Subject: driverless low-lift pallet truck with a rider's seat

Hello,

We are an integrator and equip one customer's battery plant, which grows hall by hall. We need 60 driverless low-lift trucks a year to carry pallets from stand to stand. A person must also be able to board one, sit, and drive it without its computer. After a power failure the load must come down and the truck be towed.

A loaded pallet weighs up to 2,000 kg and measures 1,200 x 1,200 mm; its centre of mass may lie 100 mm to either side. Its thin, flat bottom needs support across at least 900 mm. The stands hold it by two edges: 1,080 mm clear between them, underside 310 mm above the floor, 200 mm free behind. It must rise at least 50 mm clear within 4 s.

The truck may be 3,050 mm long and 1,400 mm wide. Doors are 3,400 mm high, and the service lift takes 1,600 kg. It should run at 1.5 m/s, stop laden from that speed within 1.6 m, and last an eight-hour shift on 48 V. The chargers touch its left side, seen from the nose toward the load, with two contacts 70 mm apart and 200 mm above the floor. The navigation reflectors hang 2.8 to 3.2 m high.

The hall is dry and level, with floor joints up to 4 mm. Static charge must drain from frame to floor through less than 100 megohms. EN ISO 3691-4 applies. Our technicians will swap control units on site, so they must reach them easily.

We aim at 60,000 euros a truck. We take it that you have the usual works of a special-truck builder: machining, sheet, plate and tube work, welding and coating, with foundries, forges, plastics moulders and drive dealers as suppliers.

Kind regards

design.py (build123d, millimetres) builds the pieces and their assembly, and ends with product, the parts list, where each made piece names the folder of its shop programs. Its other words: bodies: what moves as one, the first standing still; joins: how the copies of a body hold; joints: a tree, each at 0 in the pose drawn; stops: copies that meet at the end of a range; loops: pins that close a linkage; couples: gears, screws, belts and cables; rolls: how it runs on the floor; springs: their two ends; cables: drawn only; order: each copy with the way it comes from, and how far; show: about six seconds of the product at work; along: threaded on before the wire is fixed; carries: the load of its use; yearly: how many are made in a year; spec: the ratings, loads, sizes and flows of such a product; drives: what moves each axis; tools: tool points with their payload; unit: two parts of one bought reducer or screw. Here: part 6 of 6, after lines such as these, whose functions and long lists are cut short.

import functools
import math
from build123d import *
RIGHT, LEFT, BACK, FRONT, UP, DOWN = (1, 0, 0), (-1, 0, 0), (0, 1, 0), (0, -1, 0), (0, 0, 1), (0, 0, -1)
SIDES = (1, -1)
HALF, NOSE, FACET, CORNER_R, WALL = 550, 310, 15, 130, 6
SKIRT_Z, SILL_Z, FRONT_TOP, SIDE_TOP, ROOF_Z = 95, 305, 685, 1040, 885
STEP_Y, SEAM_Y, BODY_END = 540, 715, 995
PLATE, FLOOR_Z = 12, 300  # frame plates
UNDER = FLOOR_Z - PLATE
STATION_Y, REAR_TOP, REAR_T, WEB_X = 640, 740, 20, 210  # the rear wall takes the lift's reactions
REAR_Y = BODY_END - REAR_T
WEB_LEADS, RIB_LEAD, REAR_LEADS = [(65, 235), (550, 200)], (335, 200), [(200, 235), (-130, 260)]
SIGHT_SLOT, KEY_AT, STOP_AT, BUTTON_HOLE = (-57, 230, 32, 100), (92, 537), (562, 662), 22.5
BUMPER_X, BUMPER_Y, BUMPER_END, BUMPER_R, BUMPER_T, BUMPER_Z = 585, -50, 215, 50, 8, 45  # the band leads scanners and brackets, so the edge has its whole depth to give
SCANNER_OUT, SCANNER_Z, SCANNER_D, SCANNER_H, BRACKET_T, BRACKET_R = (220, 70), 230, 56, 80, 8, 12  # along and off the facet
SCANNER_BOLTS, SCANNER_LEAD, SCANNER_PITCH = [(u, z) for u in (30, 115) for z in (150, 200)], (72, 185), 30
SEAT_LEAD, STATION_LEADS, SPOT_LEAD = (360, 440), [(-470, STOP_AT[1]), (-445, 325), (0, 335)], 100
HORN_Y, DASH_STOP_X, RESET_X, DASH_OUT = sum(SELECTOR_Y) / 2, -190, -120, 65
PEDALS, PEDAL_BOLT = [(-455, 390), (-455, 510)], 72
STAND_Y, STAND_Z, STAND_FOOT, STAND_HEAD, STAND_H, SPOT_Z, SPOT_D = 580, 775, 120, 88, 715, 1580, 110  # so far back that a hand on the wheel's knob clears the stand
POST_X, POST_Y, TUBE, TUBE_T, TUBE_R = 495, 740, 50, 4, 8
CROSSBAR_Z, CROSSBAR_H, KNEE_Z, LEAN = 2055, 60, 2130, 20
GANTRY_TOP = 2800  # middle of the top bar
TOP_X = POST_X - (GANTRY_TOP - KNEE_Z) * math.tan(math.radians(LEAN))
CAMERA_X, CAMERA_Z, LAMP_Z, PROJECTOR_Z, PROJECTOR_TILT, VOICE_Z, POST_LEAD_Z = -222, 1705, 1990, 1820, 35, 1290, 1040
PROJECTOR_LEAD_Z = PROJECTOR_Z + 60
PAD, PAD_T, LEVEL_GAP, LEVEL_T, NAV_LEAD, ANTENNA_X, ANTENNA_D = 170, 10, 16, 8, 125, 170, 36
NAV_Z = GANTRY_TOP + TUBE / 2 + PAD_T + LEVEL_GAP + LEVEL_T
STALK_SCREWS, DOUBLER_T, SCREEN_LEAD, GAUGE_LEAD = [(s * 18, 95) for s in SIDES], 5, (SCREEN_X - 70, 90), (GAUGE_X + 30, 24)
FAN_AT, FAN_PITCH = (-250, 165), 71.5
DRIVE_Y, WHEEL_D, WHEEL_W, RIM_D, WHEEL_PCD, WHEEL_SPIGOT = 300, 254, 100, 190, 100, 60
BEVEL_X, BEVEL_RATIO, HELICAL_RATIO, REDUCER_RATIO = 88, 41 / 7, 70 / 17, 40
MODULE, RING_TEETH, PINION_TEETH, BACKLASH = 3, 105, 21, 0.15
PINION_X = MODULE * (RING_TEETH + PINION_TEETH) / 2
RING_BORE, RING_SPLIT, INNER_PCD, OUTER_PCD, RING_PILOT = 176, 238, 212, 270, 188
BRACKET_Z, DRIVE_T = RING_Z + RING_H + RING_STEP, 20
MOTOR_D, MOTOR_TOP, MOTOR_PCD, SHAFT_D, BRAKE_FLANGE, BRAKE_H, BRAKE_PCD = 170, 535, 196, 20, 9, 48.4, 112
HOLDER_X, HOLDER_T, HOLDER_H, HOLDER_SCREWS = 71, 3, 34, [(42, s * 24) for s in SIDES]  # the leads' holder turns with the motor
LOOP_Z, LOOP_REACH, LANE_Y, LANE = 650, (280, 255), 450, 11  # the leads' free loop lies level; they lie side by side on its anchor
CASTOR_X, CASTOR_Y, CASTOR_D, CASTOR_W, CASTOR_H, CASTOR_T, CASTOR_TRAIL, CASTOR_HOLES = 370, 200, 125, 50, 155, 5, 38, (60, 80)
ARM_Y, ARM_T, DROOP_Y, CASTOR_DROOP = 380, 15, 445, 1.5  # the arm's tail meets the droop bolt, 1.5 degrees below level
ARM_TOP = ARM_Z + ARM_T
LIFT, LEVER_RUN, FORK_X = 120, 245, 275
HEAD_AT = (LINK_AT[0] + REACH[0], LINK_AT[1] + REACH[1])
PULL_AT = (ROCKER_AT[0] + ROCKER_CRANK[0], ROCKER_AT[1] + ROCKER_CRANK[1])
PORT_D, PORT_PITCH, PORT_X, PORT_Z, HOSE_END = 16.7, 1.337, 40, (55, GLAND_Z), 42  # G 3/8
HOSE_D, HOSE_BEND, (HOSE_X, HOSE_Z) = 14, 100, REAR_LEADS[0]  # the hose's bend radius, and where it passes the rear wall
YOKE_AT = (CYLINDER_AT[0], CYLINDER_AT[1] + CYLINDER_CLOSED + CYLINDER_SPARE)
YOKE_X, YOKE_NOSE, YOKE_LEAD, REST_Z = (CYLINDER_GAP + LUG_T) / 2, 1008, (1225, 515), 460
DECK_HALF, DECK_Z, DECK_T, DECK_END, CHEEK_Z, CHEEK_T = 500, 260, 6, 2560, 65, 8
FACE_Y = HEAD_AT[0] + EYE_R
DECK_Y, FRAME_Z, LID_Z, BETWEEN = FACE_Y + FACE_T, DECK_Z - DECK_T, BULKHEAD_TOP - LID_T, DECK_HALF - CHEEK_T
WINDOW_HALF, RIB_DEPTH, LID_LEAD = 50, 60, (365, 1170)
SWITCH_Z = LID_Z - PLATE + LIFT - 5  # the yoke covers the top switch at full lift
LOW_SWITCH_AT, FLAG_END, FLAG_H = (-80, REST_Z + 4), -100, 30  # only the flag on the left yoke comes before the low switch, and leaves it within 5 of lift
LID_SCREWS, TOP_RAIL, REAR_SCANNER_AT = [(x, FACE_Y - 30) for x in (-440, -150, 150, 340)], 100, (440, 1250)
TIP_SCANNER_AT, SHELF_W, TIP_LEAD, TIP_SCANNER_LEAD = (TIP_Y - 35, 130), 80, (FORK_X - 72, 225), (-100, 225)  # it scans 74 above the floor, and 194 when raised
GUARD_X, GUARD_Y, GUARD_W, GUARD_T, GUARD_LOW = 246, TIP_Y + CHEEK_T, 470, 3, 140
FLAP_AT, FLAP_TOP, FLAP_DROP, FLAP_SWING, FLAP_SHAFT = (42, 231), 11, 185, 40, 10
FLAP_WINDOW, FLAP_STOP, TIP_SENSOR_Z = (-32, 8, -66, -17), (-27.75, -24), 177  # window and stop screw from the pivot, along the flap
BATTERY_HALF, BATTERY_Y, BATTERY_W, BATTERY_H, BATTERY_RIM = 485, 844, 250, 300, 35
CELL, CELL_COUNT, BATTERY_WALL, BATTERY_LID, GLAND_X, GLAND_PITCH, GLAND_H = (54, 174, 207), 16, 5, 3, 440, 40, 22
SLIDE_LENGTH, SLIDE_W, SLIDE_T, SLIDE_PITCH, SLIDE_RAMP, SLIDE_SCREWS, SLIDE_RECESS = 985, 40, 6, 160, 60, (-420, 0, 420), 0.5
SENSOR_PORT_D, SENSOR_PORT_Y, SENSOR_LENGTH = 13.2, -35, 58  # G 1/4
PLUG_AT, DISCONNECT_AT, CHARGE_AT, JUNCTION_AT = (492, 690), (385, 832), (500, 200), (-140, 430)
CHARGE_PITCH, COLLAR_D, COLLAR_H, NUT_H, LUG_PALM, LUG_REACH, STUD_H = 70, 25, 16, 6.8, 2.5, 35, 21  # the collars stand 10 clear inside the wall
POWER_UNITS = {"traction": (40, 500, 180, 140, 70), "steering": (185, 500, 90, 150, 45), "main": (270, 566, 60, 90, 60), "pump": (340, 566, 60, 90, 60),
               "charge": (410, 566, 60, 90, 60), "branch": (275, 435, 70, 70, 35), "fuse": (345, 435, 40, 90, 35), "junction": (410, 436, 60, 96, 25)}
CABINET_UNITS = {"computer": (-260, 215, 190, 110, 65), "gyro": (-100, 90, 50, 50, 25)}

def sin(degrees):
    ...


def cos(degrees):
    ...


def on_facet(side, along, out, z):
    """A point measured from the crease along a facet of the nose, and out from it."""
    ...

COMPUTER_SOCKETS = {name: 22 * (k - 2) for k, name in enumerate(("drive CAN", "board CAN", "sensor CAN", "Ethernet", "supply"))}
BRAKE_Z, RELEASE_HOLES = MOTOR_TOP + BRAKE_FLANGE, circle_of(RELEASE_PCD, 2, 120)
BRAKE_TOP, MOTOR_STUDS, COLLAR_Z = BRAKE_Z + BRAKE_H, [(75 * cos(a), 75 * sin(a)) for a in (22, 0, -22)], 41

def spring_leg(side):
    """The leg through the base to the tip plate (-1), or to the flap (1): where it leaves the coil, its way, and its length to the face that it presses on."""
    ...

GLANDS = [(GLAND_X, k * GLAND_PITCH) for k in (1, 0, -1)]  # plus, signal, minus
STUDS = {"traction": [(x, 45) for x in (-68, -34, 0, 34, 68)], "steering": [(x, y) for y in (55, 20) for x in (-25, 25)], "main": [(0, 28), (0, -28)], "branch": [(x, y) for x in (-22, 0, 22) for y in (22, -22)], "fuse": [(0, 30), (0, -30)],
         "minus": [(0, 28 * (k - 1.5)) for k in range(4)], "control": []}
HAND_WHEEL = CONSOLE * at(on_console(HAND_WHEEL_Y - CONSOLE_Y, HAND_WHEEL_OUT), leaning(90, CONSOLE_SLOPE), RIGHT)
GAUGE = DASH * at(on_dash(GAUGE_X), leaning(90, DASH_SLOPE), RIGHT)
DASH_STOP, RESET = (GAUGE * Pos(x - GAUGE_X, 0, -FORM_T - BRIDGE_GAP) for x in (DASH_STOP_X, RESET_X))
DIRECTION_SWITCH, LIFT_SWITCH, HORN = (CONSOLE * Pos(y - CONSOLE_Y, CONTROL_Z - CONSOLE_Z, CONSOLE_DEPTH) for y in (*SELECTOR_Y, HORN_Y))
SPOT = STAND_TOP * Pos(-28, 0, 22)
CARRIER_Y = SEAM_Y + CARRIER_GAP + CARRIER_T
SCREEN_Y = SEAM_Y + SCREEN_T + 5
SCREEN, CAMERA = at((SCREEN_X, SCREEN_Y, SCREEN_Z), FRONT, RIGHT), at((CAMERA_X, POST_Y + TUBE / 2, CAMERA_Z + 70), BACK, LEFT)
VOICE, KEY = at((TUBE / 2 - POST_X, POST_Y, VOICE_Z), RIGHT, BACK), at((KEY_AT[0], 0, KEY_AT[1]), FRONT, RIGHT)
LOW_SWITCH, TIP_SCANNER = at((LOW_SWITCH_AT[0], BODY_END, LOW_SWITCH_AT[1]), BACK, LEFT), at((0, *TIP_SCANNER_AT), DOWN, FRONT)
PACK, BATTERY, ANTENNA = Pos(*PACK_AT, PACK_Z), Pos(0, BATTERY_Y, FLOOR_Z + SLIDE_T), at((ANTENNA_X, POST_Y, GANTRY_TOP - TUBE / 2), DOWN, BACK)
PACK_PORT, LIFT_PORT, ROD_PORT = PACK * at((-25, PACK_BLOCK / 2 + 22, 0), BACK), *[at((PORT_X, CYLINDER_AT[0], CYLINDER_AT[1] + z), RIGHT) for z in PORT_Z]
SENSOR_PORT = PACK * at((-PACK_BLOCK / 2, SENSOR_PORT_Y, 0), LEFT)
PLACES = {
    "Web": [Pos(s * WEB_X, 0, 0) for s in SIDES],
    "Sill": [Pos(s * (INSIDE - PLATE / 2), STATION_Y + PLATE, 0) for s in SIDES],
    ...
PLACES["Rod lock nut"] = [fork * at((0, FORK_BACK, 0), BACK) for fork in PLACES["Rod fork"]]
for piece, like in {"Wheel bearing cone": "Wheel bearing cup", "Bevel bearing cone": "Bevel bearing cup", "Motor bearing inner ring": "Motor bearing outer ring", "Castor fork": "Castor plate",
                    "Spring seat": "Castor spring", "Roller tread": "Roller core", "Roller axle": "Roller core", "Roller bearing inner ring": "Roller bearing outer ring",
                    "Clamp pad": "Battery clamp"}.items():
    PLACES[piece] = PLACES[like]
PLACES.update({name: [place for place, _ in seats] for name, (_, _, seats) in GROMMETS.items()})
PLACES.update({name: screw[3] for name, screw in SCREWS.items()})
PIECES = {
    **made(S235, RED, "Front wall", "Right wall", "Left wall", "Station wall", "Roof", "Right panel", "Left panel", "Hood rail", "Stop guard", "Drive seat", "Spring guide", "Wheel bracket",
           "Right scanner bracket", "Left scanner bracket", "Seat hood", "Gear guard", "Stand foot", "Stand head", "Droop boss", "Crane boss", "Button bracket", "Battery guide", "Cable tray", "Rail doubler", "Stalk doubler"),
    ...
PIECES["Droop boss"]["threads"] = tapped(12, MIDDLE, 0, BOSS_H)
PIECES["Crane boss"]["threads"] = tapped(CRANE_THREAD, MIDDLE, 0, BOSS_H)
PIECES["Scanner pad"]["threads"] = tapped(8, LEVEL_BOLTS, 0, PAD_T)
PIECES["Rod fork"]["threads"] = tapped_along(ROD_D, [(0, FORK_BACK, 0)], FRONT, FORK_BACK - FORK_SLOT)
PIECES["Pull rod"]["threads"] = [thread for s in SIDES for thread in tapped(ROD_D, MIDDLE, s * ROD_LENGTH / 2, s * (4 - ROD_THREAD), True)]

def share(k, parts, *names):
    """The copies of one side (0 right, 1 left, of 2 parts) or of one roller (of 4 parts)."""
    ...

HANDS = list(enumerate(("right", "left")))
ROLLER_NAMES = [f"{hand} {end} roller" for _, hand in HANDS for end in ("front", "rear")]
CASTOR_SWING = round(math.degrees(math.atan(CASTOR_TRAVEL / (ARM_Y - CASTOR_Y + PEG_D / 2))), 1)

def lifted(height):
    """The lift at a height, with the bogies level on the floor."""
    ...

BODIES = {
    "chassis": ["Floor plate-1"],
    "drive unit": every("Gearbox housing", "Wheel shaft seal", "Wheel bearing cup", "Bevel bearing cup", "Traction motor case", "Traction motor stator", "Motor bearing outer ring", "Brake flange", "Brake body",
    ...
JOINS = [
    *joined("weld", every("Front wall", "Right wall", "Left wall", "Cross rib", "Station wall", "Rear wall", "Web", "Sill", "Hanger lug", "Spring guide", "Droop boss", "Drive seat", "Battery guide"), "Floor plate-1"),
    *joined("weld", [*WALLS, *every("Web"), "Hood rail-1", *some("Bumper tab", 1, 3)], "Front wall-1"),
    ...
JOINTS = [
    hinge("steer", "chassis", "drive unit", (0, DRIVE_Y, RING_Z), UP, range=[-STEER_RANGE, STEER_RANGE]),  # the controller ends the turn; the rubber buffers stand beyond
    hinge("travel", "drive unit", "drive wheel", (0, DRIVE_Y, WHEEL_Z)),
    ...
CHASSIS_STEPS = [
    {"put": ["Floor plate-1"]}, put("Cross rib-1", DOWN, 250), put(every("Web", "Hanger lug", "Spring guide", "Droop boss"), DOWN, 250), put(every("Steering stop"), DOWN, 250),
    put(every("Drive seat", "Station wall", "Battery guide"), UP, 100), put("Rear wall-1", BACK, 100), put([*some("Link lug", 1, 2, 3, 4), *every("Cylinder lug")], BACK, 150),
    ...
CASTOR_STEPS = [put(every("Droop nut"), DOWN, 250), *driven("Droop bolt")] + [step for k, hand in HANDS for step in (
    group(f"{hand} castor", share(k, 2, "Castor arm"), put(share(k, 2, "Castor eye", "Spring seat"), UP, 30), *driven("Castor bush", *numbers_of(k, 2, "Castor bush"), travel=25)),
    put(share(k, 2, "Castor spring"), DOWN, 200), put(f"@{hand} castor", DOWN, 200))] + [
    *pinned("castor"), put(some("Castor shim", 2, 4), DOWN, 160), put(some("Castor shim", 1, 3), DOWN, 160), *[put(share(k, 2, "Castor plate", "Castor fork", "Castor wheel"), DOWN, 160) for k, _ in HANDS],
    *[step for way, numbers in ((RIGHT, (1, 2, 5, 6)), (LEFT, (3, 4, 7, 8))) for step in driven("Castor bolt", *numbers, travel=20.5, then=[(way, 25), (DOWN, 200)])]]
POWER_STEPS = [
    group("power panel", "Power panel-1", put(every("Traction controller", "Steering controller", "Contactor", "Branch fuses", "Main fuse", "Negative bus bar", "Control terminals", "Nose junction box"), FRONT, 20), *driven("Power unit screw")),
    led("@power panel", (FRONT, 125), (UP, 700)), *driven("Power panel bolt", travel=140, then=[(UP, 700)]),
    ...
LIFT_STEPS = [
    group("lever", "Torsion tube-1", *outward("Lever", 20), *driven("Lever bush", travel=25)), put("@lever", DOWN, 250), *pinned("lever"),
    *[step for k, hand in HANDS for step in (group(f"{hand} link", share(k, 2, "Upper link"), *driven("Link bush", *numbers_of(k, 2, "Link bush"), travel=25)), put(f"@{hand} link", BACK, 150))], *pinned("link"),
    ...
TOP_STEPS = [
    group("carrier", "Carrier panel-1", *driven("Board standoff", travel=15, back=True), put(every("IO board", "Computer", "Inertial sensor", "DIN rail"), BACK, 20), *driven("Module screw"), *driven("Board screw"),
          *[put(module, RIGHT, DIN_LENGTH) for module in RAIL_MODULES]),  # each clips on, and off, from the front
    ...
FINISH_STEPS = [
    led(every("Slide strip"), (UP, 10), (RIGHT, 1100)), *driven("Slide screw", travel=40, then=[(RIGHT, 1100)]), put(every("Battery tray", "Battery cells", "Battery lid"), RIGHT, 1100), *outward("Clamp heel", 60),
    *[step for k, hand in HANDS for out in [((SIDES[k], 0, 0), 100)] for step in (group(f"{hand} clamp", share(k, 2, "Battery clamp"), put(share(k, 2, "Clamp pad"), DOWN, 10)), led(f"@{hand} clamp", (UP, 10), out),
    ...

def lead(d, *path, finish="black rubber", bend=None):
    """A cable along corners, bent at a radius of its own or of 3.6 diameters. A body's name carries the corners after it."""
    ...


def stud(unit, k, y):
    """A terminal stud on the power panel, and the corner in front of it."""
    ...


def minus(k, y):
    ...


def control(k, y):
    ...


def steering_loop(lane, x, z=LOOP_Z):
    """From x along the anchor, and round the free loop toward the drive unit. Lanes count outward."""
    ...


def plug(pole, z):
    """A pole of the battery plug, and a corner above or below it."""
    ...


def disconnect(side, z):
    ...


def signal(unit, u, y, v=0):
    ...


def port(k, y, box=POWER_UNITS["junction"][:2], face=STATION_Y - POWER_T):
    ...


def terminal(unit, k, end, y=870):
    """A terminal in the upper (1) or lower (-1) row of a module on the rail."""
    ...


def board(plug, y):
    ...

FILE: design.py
def computer(socket, x):
    return [(out, CARRIER_Y + 25, ROOF_Z + CABINET_UNITS["computer"][1] + COMPUTER_SOCKETS[socket]) for out in (CABINET_UNITS["computer"][0] + CABINET_UNITS["computer"][2] / 2 - 3, x)]


def behind(device, depth, corner):
    """The back of a button or switch, and a corner further in."""
    return [(device * Pos(0, 0, -z)).position for z in (depth, depth + corner)]


def over_battery(x, y, z, slot_y, top):
    """Up behind the station wall, along a tray and through the roof."""
    return [(x, y, z), (x, y, UNDER_ROOF), (x, slot_y, UNDER_ROOF), (x, slot_y, top)]


def up_post(side, y, z):
    """From inside the cabinet into a post."""
    return [(side * 400, POST_Y + y, POST_LEAD_Z + z), (side * (POST_X + 2 * z), POST_Y + y, POST_LEAD_Z + z)]


PLUS = "red rubber"
SCANNER_PLUGS = [[on_facet(s, u, out, z) for u, out, z in ((SCANNER_OUT[0] - 38, SCANNER_OUT[1], SCANNER_Z - 25), (SCANNER_LEAD[0], SCANNER_OUT[1], SCANNER_Z - 25), (SCANNER_LEAD[0], 25, SCANNER_LEAD[1]),
                                                           (SCANNER_LEAD[0], -55, SCANNER_LEAD[1]))] for s in SIDES]
CHARGE_LUGS = [[(lug * Pos(0, LUG_REACH + out, 4.9)).position for out in (0, 40)] for lug in PLACES["Cable lug"]]
UNDER_ROOF = 835  # leads cross the battery at this height

TIE_X = HOLDER_X + 5  # the phase leads rise here, against their holder

# 48 V rail: battery 230 Ah, plug, disconnect switch, main fuse 160 A, main contactor; 25 mm2 leads. The returns meet on the negative bus bar. Neither pole is joined to the frame.
#   Traction motor 65 A, 200 A peak: U, V, W from the traction controller. Steering motor 20 A, 45 A peak: from the steering controller, behind a 40 A fuse.
#   Pump motor 60 A: from the pump contactor, behind a 100 A fuse. Charging contacts 50 A: through the charge contactor and the main fuse.
#   Ahead of the main contactor, behind a 15 A fuse: DC converter 11 A, battery gauge, and the key switch by way of the control terminals.
# Key (off, manual, automatic): feeds the logic and precharge of both controllers, and the hold relay. That relay switches the converter on, and holds it for 30 s after the key
#   is off, while the computer shuts down. Once precharged, the traction controller closes the main contactor. The key's other contacts tell the safety controller the mode.
# 24 V rail: DC converter, 20 A, through the fused terminal block: computer with inertial sensor, safety controller with its scanners and switches, safety relay, network switch, radio, IO board.
#   Its 0 V goes from the converter's output to the terminal block's 0 V level, and from there by one bond of 2.5 mm2 to the negative bus bar; the two minus sides meet nowhere else.
#   The switch passes 24 V down its screened network leads, one to each, to the screen, the camera and the navigation and rear scanners.
#   The platform's junction box serves only the tip scanner and the tip sensors; its trunk brings their 24 V from the safety controller and takes back their outputs.
# Coils, 3 A in all: each runs from 24 V through the safety relay's two contacts in series and the control terminals, and back through a low-side driver of the traction controller,
#   its minus lead, the negative bus bar and the 0 V bond to the converter.
#   Brake, pump contactor and lowering valve hang on the instant contacts, the main contactor on a delayed one. A stuck driver therefore holds none of them on.
# Stop: the safety controller drops the safety relay. The brake closes at once and the pump stops, while the steering still holds and the traction motor tops the braking up to 1.2 m/s2:
#   0.9 kN laden, which the tyre grips, and nothing empty. 1.5 s later the delayed contacts take the torque off both controllers and open the main contactor.
#   Fields and flaps are sized for the brake alone, 3.0 kN or 0.9 m/s2 laden, with 0.1 s of response: 1.4 m from 1.5 m/s, in a field of 1.5 m.
#   Tips first the safety encoder holds the truck to 0.3 m/s, which takes 80 mm; a flap has 86 or more left to give once its sensor is uncovered.
#   While the corner scanners' fields are muted, the safety controller holds the driverless truck to 0.05 m/s, which takes 6 mm.
#   Stalled at a floor joint, the travel control backs off 30 mm and takes the edge at 0.2 m/s, or at 0.05 m/s with the fields muted.
# Without power: under the hood, the knob on the power pack's valve sets the load down, and the two release screws go from the drive bracket into the brake; then it is towed by the webs' eyes.
# Safety controller: reads the three stop buttons, the reset button, the key, the seat switch, the direction and lift switches, the safety edge, both corner scanners, the tip scanner,
#   both tip sensors, the steering switches, the relay's and contactors' feedback, and the second channels of traction encoder, pedals and hand wheel. It hands the rider's
#   direction and lift commands to the traction controller by wire, so manual driving needs no computer.
# Traction controller: reads the traction encoder, the motor's temperature, both pedals and the pressure sensor, which it feeds with 5 V; CAN to battery and computer.
#   The pressure tells a load on the deck. The rated load takes 120 bar, and up to 137 with the friction of bushes, seals and hose. The pump is cut at 155 bar, 115% of the rated load,
#   once that has stood for 0.3 s, so that the starting peak passes; the relief valve stands behind that at 180.
# Steering controller: reads the absolute encoder and the hand wheel; one lead brings it the key's feed, CAN and safe torque off, and takes back the hand wheel's second channel.
# IO board, 24 V 3 A: drives the signal lamps, line projectors, spot lamp, voice unit (also the horn), charge contactor and fan, which blows inward; reads the top and low switches
#   and the horn button; CAN to the computer.
# Computer: one lead to each socket; it reads the inertial sensor, and reaches the rest through the network switch. The radio's antenna hangs under the top bar.
# Steering loop: the five fine-stranded leads of the drive unit lie free between anchor and holder. The phase leads have 450 and more there and need 400 at full lock;
#   the brake's and the encoder's have 370 and more and need 330. They rise plumb from the holder and never cross the encoder.
# Elsewhere ties hold the leads every 200 and beside each terminal; ties, and the lugs and nuts on the panel's studs, are not drawn
CABLES = [
    *[lead(d, *[(x, BATTERY_Y + y, z) for z in (FLOOR_Z + SLIDE_T + BATTERY_H + GLAND_H, top)], *plug(pole, top)[::-1], finish=finish)
      for (x, y), d, pole, top, finish in zip(GLANDS, (10, 5, 10), (1, 0, -1), (850, 830, 810), (PLUS, "purple rubber", "black rubber"))],
    lead(10, *plug(1, 570), *disconnect(1, 570)[::-1], finish=PLUS),
    lead(10, *plug(-1, 525), (504, 470, 525), (230, 470, 545), *minus(3, 500)[::-1]),
    lead(5, *plug(0, 550), (492, 490, 550), (440, 440, 545), (150, 440, 470), *signal("traction", 14, 490, 7)[::-1], finish="purple rubber"),
    lead(10, *disconnect(-1, 495), (490, 700, 495), (490, 530, 495), *stud("fuse", 0, 530)[::-1], finish=PLUS),
    lead(10, *stud("fuse", 1, 515), *stud("main", 1, 515)[::-1], finish=PLUS),
    lead(10, *stud("main", 0, 505), *stud("traction", 4, 505)[::-1], finish=PLUS),
    lead(10, *minus(0, 505), *stud("traction", 3, 505)[::-1]),
    lead(8, *stud("main", 0, 488), *stud("branch", 2, 488)[::-1], finish=PLUS),
    lead(6, *stud("traction", 4, 515), (200, 515, 490), *stud("branch", 0, 545)[::-1], finish=PLUS),
    lead(6, *stud("branch", 1, 540), *stud("steering", 1, 540)[::-1], finish=PLUS),
    lead(6, *stud("steering", 0, 535), *minus(2, 535)[::-1]),
    lead(8, *stud("branch", 3, 500), *stud("pump", 1, 500)[::-1], finish=PLUS),
    lead(5, *stud("fuse", 1, 555), *stud("branch", 4, 555)[::-1], finish=PLUS),
    lead(8, *stud("pump", 0, 480), (438, 400, 622), (438, 320, 622), finish=PLUS),
    lead(8, (402, 320, 622), (402, 365, 622), (200, 455, 600), *minus(3, 455)[::-1]),
    lead(10, *stud("charge", 0, 505), *stud("main", 1, 505)[::-1], finish=PLUS),
    lead(10, *CHARGE_LUGS[1], (-400, 550, 275), (-290, 558, 200), (240, 558, 200), (330, 540, 200), (330, 480, 370), (410, 490, 440), *stud("charge", 1, 490)[::-1], finish=PLUS),

    lead(10, *CHARGE_LUGS[0], (-420, 510, 275), (-290, 542, 200), (240, 542, 200), (305, 500, 200), (305, 490, 370), (200, 480, 490), *minus(2, 485)[::-1]),
    *[lead(10, *stud("traction", k, LANE_Y + k * LANE), *steering_loop(k, POWER_UNITS["traction"][0] + STUDS["traction"][k][0]), *[(TIE_X, DRIVE_Y + (1 - k) * LANE, z) for z in (LOOP_Z, 592)],
           *[(x, DRIVE_Y + y, z) for z in (568, MOTOR_TOP + 20)], finish="orange rubber") for k, (x, y) in enumerate(MOTOR_STUDS)],
    lead(6, *signal("traction", -22, 470), (100, LANE_Y - LANE, 520), *steering_loop(-1, 100, LOOP_Z - 2)[:-2], (LOOP_REACH[0] - LANE, LOOP_REACH[1] + LANE, LOOP_Z + 12), "drive unit",
         *[(62, DRIVE_Y, z) for z in (LOOP_Z + 12, BRAKE_TOP + 20)], (39, DRIVE_Y, BRAKE_TOP + 20), finish="green rubber"),
    lead(6, *control(6, 540), (115, 500, 425), (115, LANE_Y - 2 * LANE, 500), *steering_loop(-2, 115, LOOP_Z - 2), *[(TIE_X - 1, DRIVE_Y + 2 * LANE, z) for z in (LOOP_Z - 2, 612)],
         *[(r * cos(45), DRIVE_Y + r * sin(45), BRAKE_Z + 30) for r in (106, 64)]),
    lead(8, *stud("steering", 3, 490), (290, 420, 585), (290, DRIVE_Y, 585), (PINION_X + 52, DRIVE_Y, 585), finish="orange rubber"),
    lead(6, *signal("steering", 20, 500), (270, 400, 624), (270, DRIVE_Y, 624), (PINION_X + 44, DRIVE_Y, 624), finish="green rubber"),
    lead(5, *signal("traction", 24, 525), *signal("steering", -24, 525)[::-1], finish="purple rubber"),
    lead(5, *behind(SENSOR_PORT, -SENSOR_LENGTH, -25), (282, 400, 460), (150, 470, 445), *signal("traction", 14, 505, -7)[::-1]),
    # From the control terminals: drivers and key feed, valve, contactors, fuse, key
    lead(6, *control(2, 520), *signal("traction", -11, 520, 7)[::-1], finish="grey rubber"),
    lead(5, *control(7, 532), (290, 500, 405), (333, 400, 460), (333, 280, 460)),
    *[lead(5, *control(k, y), (x - 75, y, 395), (x - 20, y - 20, 500), (x - 20, y - 20, z), (x - 20, 574, z)) for k, y, (x, z, *_) in ((9, 550, POWER_UNITS["main"]), (8, 542, POWER_UNITS["pump"]))],
    lead(5, *stud("branch", 5, 560), (297, 560, 376), (200, 580, 372), *control(11, 580)[::-1], finish=PLUS),
    lead(5, *behind(KEY, 45, 27), (328, 72, KEY_AT[1]), (328, 400, KEY_AT[1]), (275, 490, 400), (200, 535, 397), (39.5, 535, 403), *control(5, 570)[::-1], finish=PLUS),
    lead(HOSE_D, *[(PACK_PORT * Pos(0, 0, out)).position for out in (HOSE_END, 123)], *[(RIB_LEAD[0], y, RIB_LEAD[1]) for y in (585, 720)], *[(HOSE_X, y, 260) for y in (810, 935)],
         (HOSE_X, REAR_Y + REAR_T / 2, HOSE_Z), (LIFT_PORT * Pos(0, 0, HOSE_X - PORT_X)).position, "barrel", (LIFT_PORT * Pos(0, 0, HOSE_END)).position, bend=HOSE_BEND),  # compact hose DN6, 225 bar, EN 857 1SC
    # To the junction box in the nose
    lead(5, (KEY_AT[0], 45, KEY_AT[1]), (KEY_AT[0], 80, KEY_AT[1]), (320, 80, KEY_AT[1]), (320, 430, KEY_AT[1]), *port(0, 545)[::-1]),
    lead(5, (HALF - 55, *STOP_AT), (462, *STOP_AT), (462, 555, 520), *port(1, 555)[::-1]),
    lead(5, (*SEAT_LEAD, FRONT_TOP), (*SEAT_LEAD, 560), (395, 480, 490), *port(2, 510)[::-1]),
    *[lead(5, (0, DRIVE_Y + s * OUTER_PCD / 2, BRACKET_Z + 58), (0, DRIVE_Y + s * OUTER_PCD / 2, 442), (280, DRIVE_Y + s * OUTER_PCD / 2, 430), (290, 455 - 5 * s, 415), *port(k, 490)[::-1]) for s, k in ((1, 3), (-1, 4))],
    lead(6, *SCANNER_PLUGS[0], (365, 72, 320), (330, 130, 320), (330, 420, 320), (425, 505, 340), *port(5, 505)[::-1]),
    lead(6, *SCANNER_PLUGS[1], (-270, 65, 235), (318, 65, 235), (318, 70, 320), (318, 420, 320), (395, 540, 340), *port(6, 540)[::-1]),
    lead(5, (300, BUMPER_Y, 65), (300, 85, 65), (300, 85, 312), (300, 440, 312), (425, 565, 340), *port(7, 565)[::-1]),
    # From the nose, across the battery and up into the cabinet
    lead(10, (440, 621, 420), (505, 621, 420), (505, 705, 420), (297, 705, 420), (297, 705, UNDER_ROOF), (297, 790, UNDER_ROOF), (297, 790, 935), (20, 880, 950), *terminal("safety", 11, -1, 880)[::-1], finish="grey rubber"),
    lead(6, *signal("steering", 0, 540), (240, 540, 385), (470, 560, 385), (470, 697, 395), *over_battery(275, 697, 395, 790, 920), (-60, 790, 930), (-135, CARRIER_Y + 25, 1010), *computer("drive CAN", -135)[::-1], finish="purple rubber"),
    lead(5, *stud("branch", 5, 548), (340, 548, 370), (485, 548, 370), (485, 590, 450), (485, 660, 450), *over_battery(258, 660, 450, 800, 965), (100, 870, 965), *terminal("converter", 7, -1)[::-1], finish=PLUS),
    lead(5, *minus(1, 550), (120, 520, 575), (200, 520, 525), (475, 485, 465), (475, 668, 465), *over_battery(248, 668, 465, 800, 955), (90, 878, 955), *terminal("converter", 6, -1, 878)[::-1]),
    lead(5, *minus(1, 560), (120, 527, 582), (200, 527, 532), (475, 492, 472), (475, 668, 472), *over_battery(228, 668, 472, 805, 1000), *terminal("terminals", 0, -1, 815)[::-1], finish="blue rubber"),  # 0 V bond
    lead(6, *signal("traction", 5, 500, 7), (200, 515, 400), (330, 575, 362), (498, 575, 362), (498, 600, 440), (498, 685, 440), *over_battery(220, 685, 440, 790, 945), (0, 860, 965), *terminal("safety", 10, -1, 860)[::-1], finish="grey rubber"),
    lead(5, (POWER_UNITS["charge"][0] + 15, 574, POWER_UNITS["charge"][1]), (425, 545, POWER_UNITS["charge"][1]), (470, 545, 548), (470, 660, 548), *over_battery(235, 660, 548, 775, 903), (-218, 775, 903), *board("charge contactor", 775)[::-1]),
    lead(6, *control(10, 590), (200, 590, 355), (464, 590, 355), (464, 590, 410), (464, 660, 410), *over_battery(286, 660, 410, 772, 925), (346, 875, 950), *terminal("stop", 1, -1, 875)[::-1], finish="grey rubber"),
    lead(5, *control(4, 590), (28.5, 590, 347), (512, 590, 347), (512, 590, 400), (512, 677, 400), *over_battery(266, 677, 400, 780, 935), (223, 830, 975), *terminal("relay", 0, -1, 830)[::-1], finish=PLUS),
    # From the operator's station
    lead(5, (55 - HALF, *STOP_AT), (-470, *STOP_AT), (-470, 690, STOP_AT[1]), (-235, 690, UNDER_ROOF), (-235, 800, UNDER_ROOF), (-235, 800, 930), (-80, 870, 940), *terminal("safety", 0, -1)[::-1]),
    *[lead(5, (x + 15 * k - 5, y + 38, 322 + 6 * k), (x + 15 * k - 5, y + 60, 322 + 6 * k), *([(-385, y + 65, 322), (-385, 580, 322), (x + 10, 605, 322)] if k == 0 else []), (x + 10, 674 - 6 * k, 322 + 6 * k),
           *[(3 - 6 * k, out, 332) for out in (674 - 6 * k, 555 - 6 * k)], (18 + 11 * k, 530 - 20 * k, 420), *signal("traction", 11 * k - 22, 530 - 20 * k, -7)[::-1]) for k, (x, y) in enumerate(PEDALS)],
    lead(5, *behind(HAND_WHEEL, 0, 65), (-463, 440, 944), (-463, 532, 944), (-467, 532, 666), (-467, 670, 666), (-400, 680, 338), *[(0, y, 338) for y in (680, 570)], (140, 535, 400), *signal("steering", -12, 535, -7)[::-1]),
    lead(5, *behind(DIRECTION_SWITCH, 45, 20), (-439, HORN_Y, 925), *behind(LIFT_SWITCH, 45, 20)[::-1]),
    lead(5, *behind(LIFT_SWITCH, 45, 37), (-456, 470, 944), (-456, 811, 944), (-380, 811, 944), (-70, 860, 985), *terminal("safety", 2, -1, 860)[::-1], finish="grey rubber"),
    lead(4, *behind(HORN, 45, 20), (-454, 470, 938), (-454, 816, 939), (-380, 816, 939), (-225, 835, 985), *board("low switch and horn", 790)[::-1]),
    *[lead(5, *behind(device, depth, 19), (x, 685, z), *[(GAUGE_LEAD[0] + side, y, z) for y in (685, 770 + side)], (-150, 770 + side, z), (9 * k - 80, 880, 965), *terminal("safety", k, -1, 880)[::-1])
      for device, depth, x, side, z, k in ((DASH_STOP, 55, DASH_STOP_X - 5, 5, 912, 1), (RESET, 45, RESET_X - 30, 0, 903, 3))],
    lead(5, (SPOT * Pos(0, 20, 12)).position, (SPOT * Pos(0, SPOT_LEAD, 12)).position, (-580, STAND_Y + SPOT_LEAD, 1050), (-580, STAND_Y, 936), (-459, STAND_Y, 936), (-459, 819, 936), (-380, 819, 936), *board("spot lamp", 819)[::-1]),
    lead(5, GAUGE.position, (GAUGE * Pos(0, 0, -60)).position, *[(GAUGE_LEAD[0], y, ROOF_Z + GAUGE_LEAD[1]) for y in (665, 755)], (40, 755, ROOF_Z + GAUGE_LEAD[1]), (45, 880, 975), *terminal("converter", 3, -1, 880)[::-1]),
    # Platform
    lead(6, "platform", (REAR_SCANNER_AT[0] - 52, REAR_SCANNER_AT[1], 600), (LID_LEAD[0], REAR_SCANNER_AT[1], 600), (*LID_LEAD, 600), (*LID_LEAD, 535), (200, LID_LEAD[1], 535), (100, *YOKE_LEAD), (-95, *YOKE_LEAD),
         (-95, FACE_Y - 15, 470), (-95, FACE_Y - 15, 360), (-135, FACE_Y - 15, 300), (-135, 1180, 170), "chassis", (-135, 1050, 260), (-135, 700, 260), (-135, 700, UNDER_ROOF), (-175, 790, UNDER_ROOF), (-175, 790, 960),
         (133, 845, 980), *terminal("switch", 1, -1, 845)[::-1], finish="green rubber"),  # screened and fit for bending, unbroken from the rear scanner to the switch
    lead(6, "platform", (JUNCTION_AT[0] - 15, FACE_Y - 15, JUNCTION_AT[1] - 48), (JUNCTION_AT[0] - 15, FACE_Y - 15, 300), (-148, 1180, 170), "chassis", (-138, 1050, 269), (-138, 960, 269), (-150, 700, 268), (-150, 700, UNDER_ROOF - 8),
         (-205, 808, UNDER_ROOF - 8), (-205, 808, 935), (-35, 845, 975), *terminal("safety", 5, -1, 855)[::-1], finish="yellow rubber"),
    lead(5, (YOKE_X, BODY_END + 6, SWITCH_Z - 15), (YOKE_X, BODY_END + 6, 620), (YOKE_X - 8, BODY_END + 6, 580), (-120, BODY_END + 6, 580), (-120, BODY_END + 6, 258), (-120, 680, 258), (-120, 680, UNDER_ROOF - 15), (-190, 805, UNDER_ROOF - 15), (-190, 805, 1007), *board("top switch", 805)[::-1]),
    lead(5, *[(LOW_SWITCH_AT[0], BODY_END + 6, z) for z in (LOW_SWITCH_AT[1] - 15, 400)], (-112, BODY_END + 6, 360), (-112, BODY_END + 6, 290), (-122, BODY_END + 22, 251), (-124, 672, 251), (-112, 672, 290), (-112, 672, UNDER_ROOF - 15),
         (-221, 770, UNDER_ROOF - 15), (-221, 770, 900), (-221, 800, 975), *board("low switch and horn", 780)[::-1]),
    lead(6, "platform", *[(TIP_SCANNER * Pos(SCANNER_D / 2 + out, 0, 25)).position for out in (10, 40)], *[(TIP_SCANNER_LEAD[0], y, TIP_SCANNER_LEAD[1]) for y in (2280, 1215)], (TIP_SCANNER_LEAD[0], 1215, 340),
         *port(7, 1215, JUNCTION_AT, FACE_Y)[::-1], finish="yellow rubber"),
    *[lead(5, "platform", *[(s * GUARD_X + x, GUARD_Y + FLAP_AT[0], TIP_SENSOR_Z) for x in (GUARD_W / 2 - 58, 0)], (s * GUARD_X, 2435, TIP_SENSOR_Z), (s * TIP_LEAD[0], 2380, TIP_LEAD[1]), (s * TIP_LEAD[0], 1240, TIP_LEAD[1]), *way, *port(k, 1230, JUNCTION_AT, FACE_Y)[::-1])
      for s, k, way in ((1, 5, [(-85, 1230, TIP_LEAD[1]), (-85, 1230, 380)]), (-1, 4, [(-TIP_LEAD[0], 1230, 380)]))],
    # Gantry: no grommet can be put inside its welded joints, so there the leads wear a braided sleeve
    *[lead(5, *board(f"{hand} lamp", y), (s * 390, y, 1010), *up_post(s, 5, 4), (s * (POST_X + 8), POST_Y + 12, POST_LEAD_Z + 80), (s * (POST_X - 5), POST_Y + 12, LAMP_Z - 60), (s * (POST_X - 5), POST_Y, LAMP_Z), (s * (POST_X + TUBE / 2), POST_Y, LAMP_Z)) for s, hand, y in ((1, "right", 815), (-1, "left", 790))],
    *[lead(5, *board(f"{hand} projector", y), (s * 375, y, 995), *up_post(s, 5, -4), (s * POST_X, POST_Y, PROJECTOR_Z), (s * POST_X, POST_Y, PROJECTOR_LEAD_Z), (place * Pos(0, 0, (PROJECTOR_LEAD_Z - PROJECTOR_Z) / cos(PROJECTOR_TILT))).position, (place * Pos(0, 0, 35)).position)
      for (s, hand, y), place in zip(((1, "right", 825), (-1, "left", 800)), PLACES["Line projector"])],
    lead(5, *board("voice unit", 810), (-385, 810, 1040), *up_post(-1, -3, -2), (-POST_X, POST_Y, VOICE_Z), (TUBE / 2 - POST_X, POST_Y, VOICE_Z)),
    lead(5, *terminal("switch", 0, 1, 878), (-380, 878, 1175), *up_post(-1, -5, 4), (-POST_X, POST_Y - 7, CROSSBAR_Z), (CAMERA_X, POST_Y, CROSSBAR_Z), (CAMERA_X, POST_Y, CAMERA_Z + 70), CAMERA.position, finish="green rubber"),
    lead(6, *terminal("switch", 4, 1, 830), (385, 830, 1150), *up_post(1, -5, -1), (POST_X, POST_Y - 10, KNEE_Z), (TOP_X, POST_Y, GANTRY_TOP), (NAV_LEAD, POST_Y, GANTRY_TOP), (NAV_LEAD, POST_Y, NAV_Z + 50), (70, POST_Y, NAV_Z + 50), finish="green rubber"),
    lead(5, *terminal("radio", 2, 1, 845), (260, 860, 1125), (388, 860, 1120), *up_post(1, -1, 6), (POST_X + 10, POST_Y + 2, KNEE_Z), (TOP_X + 10, POST_Y + 12, GANTRY_TOP + 4), (ANTENNA_X, POST_Y + 8, GANTRY_TOP + 4), ANTENNA.position),
    # Inside the cabinet
    lead(6, (SCREEN_LEAD[0], SCREEN_Y, 1300), *[(SCREEN_LEAD[0], SEAM_Y + SCREEN_LEAD[1], z) for z in (1300, 1182)], (151, 840, 1182), *terminal("switch", 3, 1, 840)[::-1]),
    lead(6, *terminal("converter", 8, 1), *terminal("terminals", 1, 1)[::-1], finish=PLUS),
    lead(6, *terminal("converter", 7, 1, 880), *terminal("terminals", 0, 1, 880)[::-1], finish="blue rubber"),
    *[lead(5, *terminal("terminals", k, -1, y), *terminal(unit, n, -1, y)[::-1]) for k, unit, n, y in ((5, "stop", 0, 850), (1, "radio", 0, 825), (2, "switch", 4, 835), (3, "safety", 9, 885))],
    lead(5, *terminal("terminals", 3, 1, 885), (-110, 885, 1175), *computer("supply", -110)[::-1]),
    lead(5, *terminal("terminals", 4, -1, 850), (200, 850, 1000), *board("supply", 850)[::-1]),
    lead(5, *terminal("relay", 0, 1, 890), *terminal("converter", 5, 1, 890)[::-1]),
    lead(6, *terminal("stop", 2, 1, 875), (300, 875, 1190), (60, 875, 1190), *terminal("safety", 11, 1, 875)[::-1], finish="yellow rubber"),
    lead(5, *terminal("safety", 7, -1, 850), (40, 850, 995), *terminal("switch", 3, -1, 850)[::-1], finish="green rubber"),
    lead(5, *terminal("radio", 4, 1, 820), *terminal("switch", 2, 1, 820)[::-1], finish="green rubber"),
    lead(5, *terminal("switch", 1, 1, 862), (60, 862, 1170), (-130, 862, 1170), *computer("Ethernet", -130)[::-1], finish="green rubber"),
    lead(5, (CABINET_UNITS["gyro"][0], CARRIER_Y + 33, 975), (CABINET_UNITS["gyro"][0], 800, 975), (-110, 800, 1100), *computer("sensor CAN", -110)[::-1], finish="purple rubber"),
    lead(5, *board("CAN", 775), (-145, 775, 1020), *computer("board CAN", -145)[::-1], finish="purple rubber"),
    lead(3, (FAN_AT[0], 892, ROOF_Z + FAN_AT[1] - 40), (FAN_AT[0], 892, 975), *board("fan", 840)[::-1]),
]

product = {
    "name": "Autonomous pallet forklift AGV",
    "yearly": 60,
    "pieces": PIECES,
    "bodies": BODIES,
    "joins": JOINS,
    "joints": JOINTS,
    "stops": [{"joint": "lift", "at": 0, "between": ["Yoke-1", "Cylinder lug-1"]}, {"joint": "lift", "at": LIFT, "between": ["Cylinder rod-1", "Cylinder barrel-1"]}, *[stop for k, hand in HANDS for stop in (
        {"joint": f"{hand} castor arm", "at": -CASTOR_DROOP, "between": share(k, 2, "Castor arm", "Droop bolt")},
        {"joint": f"{hand} castor arm", "at": CASTOR_SWING, "between": share(k, 2, "Spring seat", "Spring guide")},
        {"joint": f"{hand} flap", "at": 0, "between": [f"Guard flap-{k + 1}", f"Guard stop screw-{2 * k + 1}"]},
        {"joint": f"{hand} flap", "at": FLAP_SWING, "between": [f"Guard flap-{k + 1}", "Tip plate-1"]})]],
    "loops": [{"between": ["ram", "platform"], "at": [0, *YOKE_AT], "axis": RIGHT}, *[loop for k, hand in HANDS for loop in (
        {"between": [f"{hand} link", "platform"], "at": [SIDES[k] * FORK_X, *HEAD_AT], "axis": RIGHT},
        {"between": [f"{hand} rod", f"{hand} rocker"], "at": [SIDES[k] * FORK_X, *PULL_AT], "axis": RIGHT})]],
    "couples": [
        {"follows": "bevel shaft", "drive": "travel", "ratio": BEVEL_RATIO, "between": ["Bevel shaft-1", "Wheel shaft-1"], "unit": True},
        {"follows": "traction rotor", "drive": "bevel shaft", "ratio": -HELICAL_RATIO, "between": ["Input pinion-1", "Bevel shaft-1"], "unit": True},
        {"follows": "pinion", "drive": "steer", "ratio": -RING_TEETH / PINION_TEETH, "between": ["Steering pinion-1", "Slewing outer ring-1"]},
        {"follows": "steering rotor", "drive": "pinion", "ratio": REDUCER_RATIO, "between": ["Reducer input-1", "Reducer output-1"], "unit": True}],
    "rolls": {"along": FRONT, "driven_by": "travel", "wheels": [["travel", "Drive tyre-1"], *[[f"{hand} castor wheel", f"Castor wheel-{k + 1}"] for k, hand in HANDS],
                                                             *[[name, f"Roller tread-{k + 1}"] for k, name in enumerate(ROLLER_NAMES)]]},
    "springs": [spring for k, hand in HANDS for castor in [SIDES[k] * CASTOR_X] for spring in (
        {"copy": f"Castor spring-{k + 1}", "from": [f"{hand} castor arm", [castor, CASTOR_Y, ARM_TOP]], "to": ["chassis", [castor, CASTOR_Y, UNDER]]},
        {"copy": f"Guard spring-{k + 1}", **{end: [body, list(PLACES["Guard spring"][k].position + start + way * length)]
                                             for end, body, side in (("from", "platform", -1), ("to", f"{hand} flap", 1)) for start, way, length in [spring_leg(side)]}})],
    "drives": [
        {"joint": "travel", "by": ["Traction motor stator-1", "Traction motor rotor-1"], "rated": 160, "peak": 450, "speed": 677, "brake": True},
        {"joint": "steer", "by": ["Steering motor case-1", "Steering motor rotor-1"], "rated": 400, "peak": 800, "speed": 90},
        {"joint": "lift", "by": ["Cylinder barrel-1", "Cylinder rod-1"], "rated": 35000, "peak": 35000, "speed": 40, "brake": True}],  # the lift's brake is the power pack's check valve
    "tools": [{"on": "Deck-1", "at": [0, DECK_Y + 620, DECK_Z], "payload_kg": 2000}],
    "carries": [{"on": ["Deck-1"], "newtons": 19620}, {"on": ["Seat cushion-1"], "newtons": 1000}],
    "cables": CABLES,
    "order": CHASSIS_STEPS + CASTOR_STEPS + POWER_STEPS + LIFT_STEPS + TOP_STEPS + FINISH_STEPS,
    "show": [
        {"move": {"travel": -360}, "seconds": 1.5},
        *[{"move": lifted(LIFT * k / 6), "seconds": 0.25, "steady": True} for k in range(1, 7)],
        {"move": {"travel": 360}, "seconds": 2},
        {"move": {"steer": 60, "hand wheel": 240}, "seconds": 0.8},
        {"move": {"steer": -60, "hand wheel": -240}, "seconds": 1.2},
        {"move": {"steer": 0, "hand wheel": 0}, "seconds": 0.6},
        *[{"move": lifted(LIFT * k / 6), "seconds": 0.2, "steady": True} for k in range(5, -1, -1)]],
    "spec": {"grams": 1400000,
             "volts": 48, "watts": 5000, "run_hours": 8},  # 5,000 W with every drive running; a shift averages 1,000
}
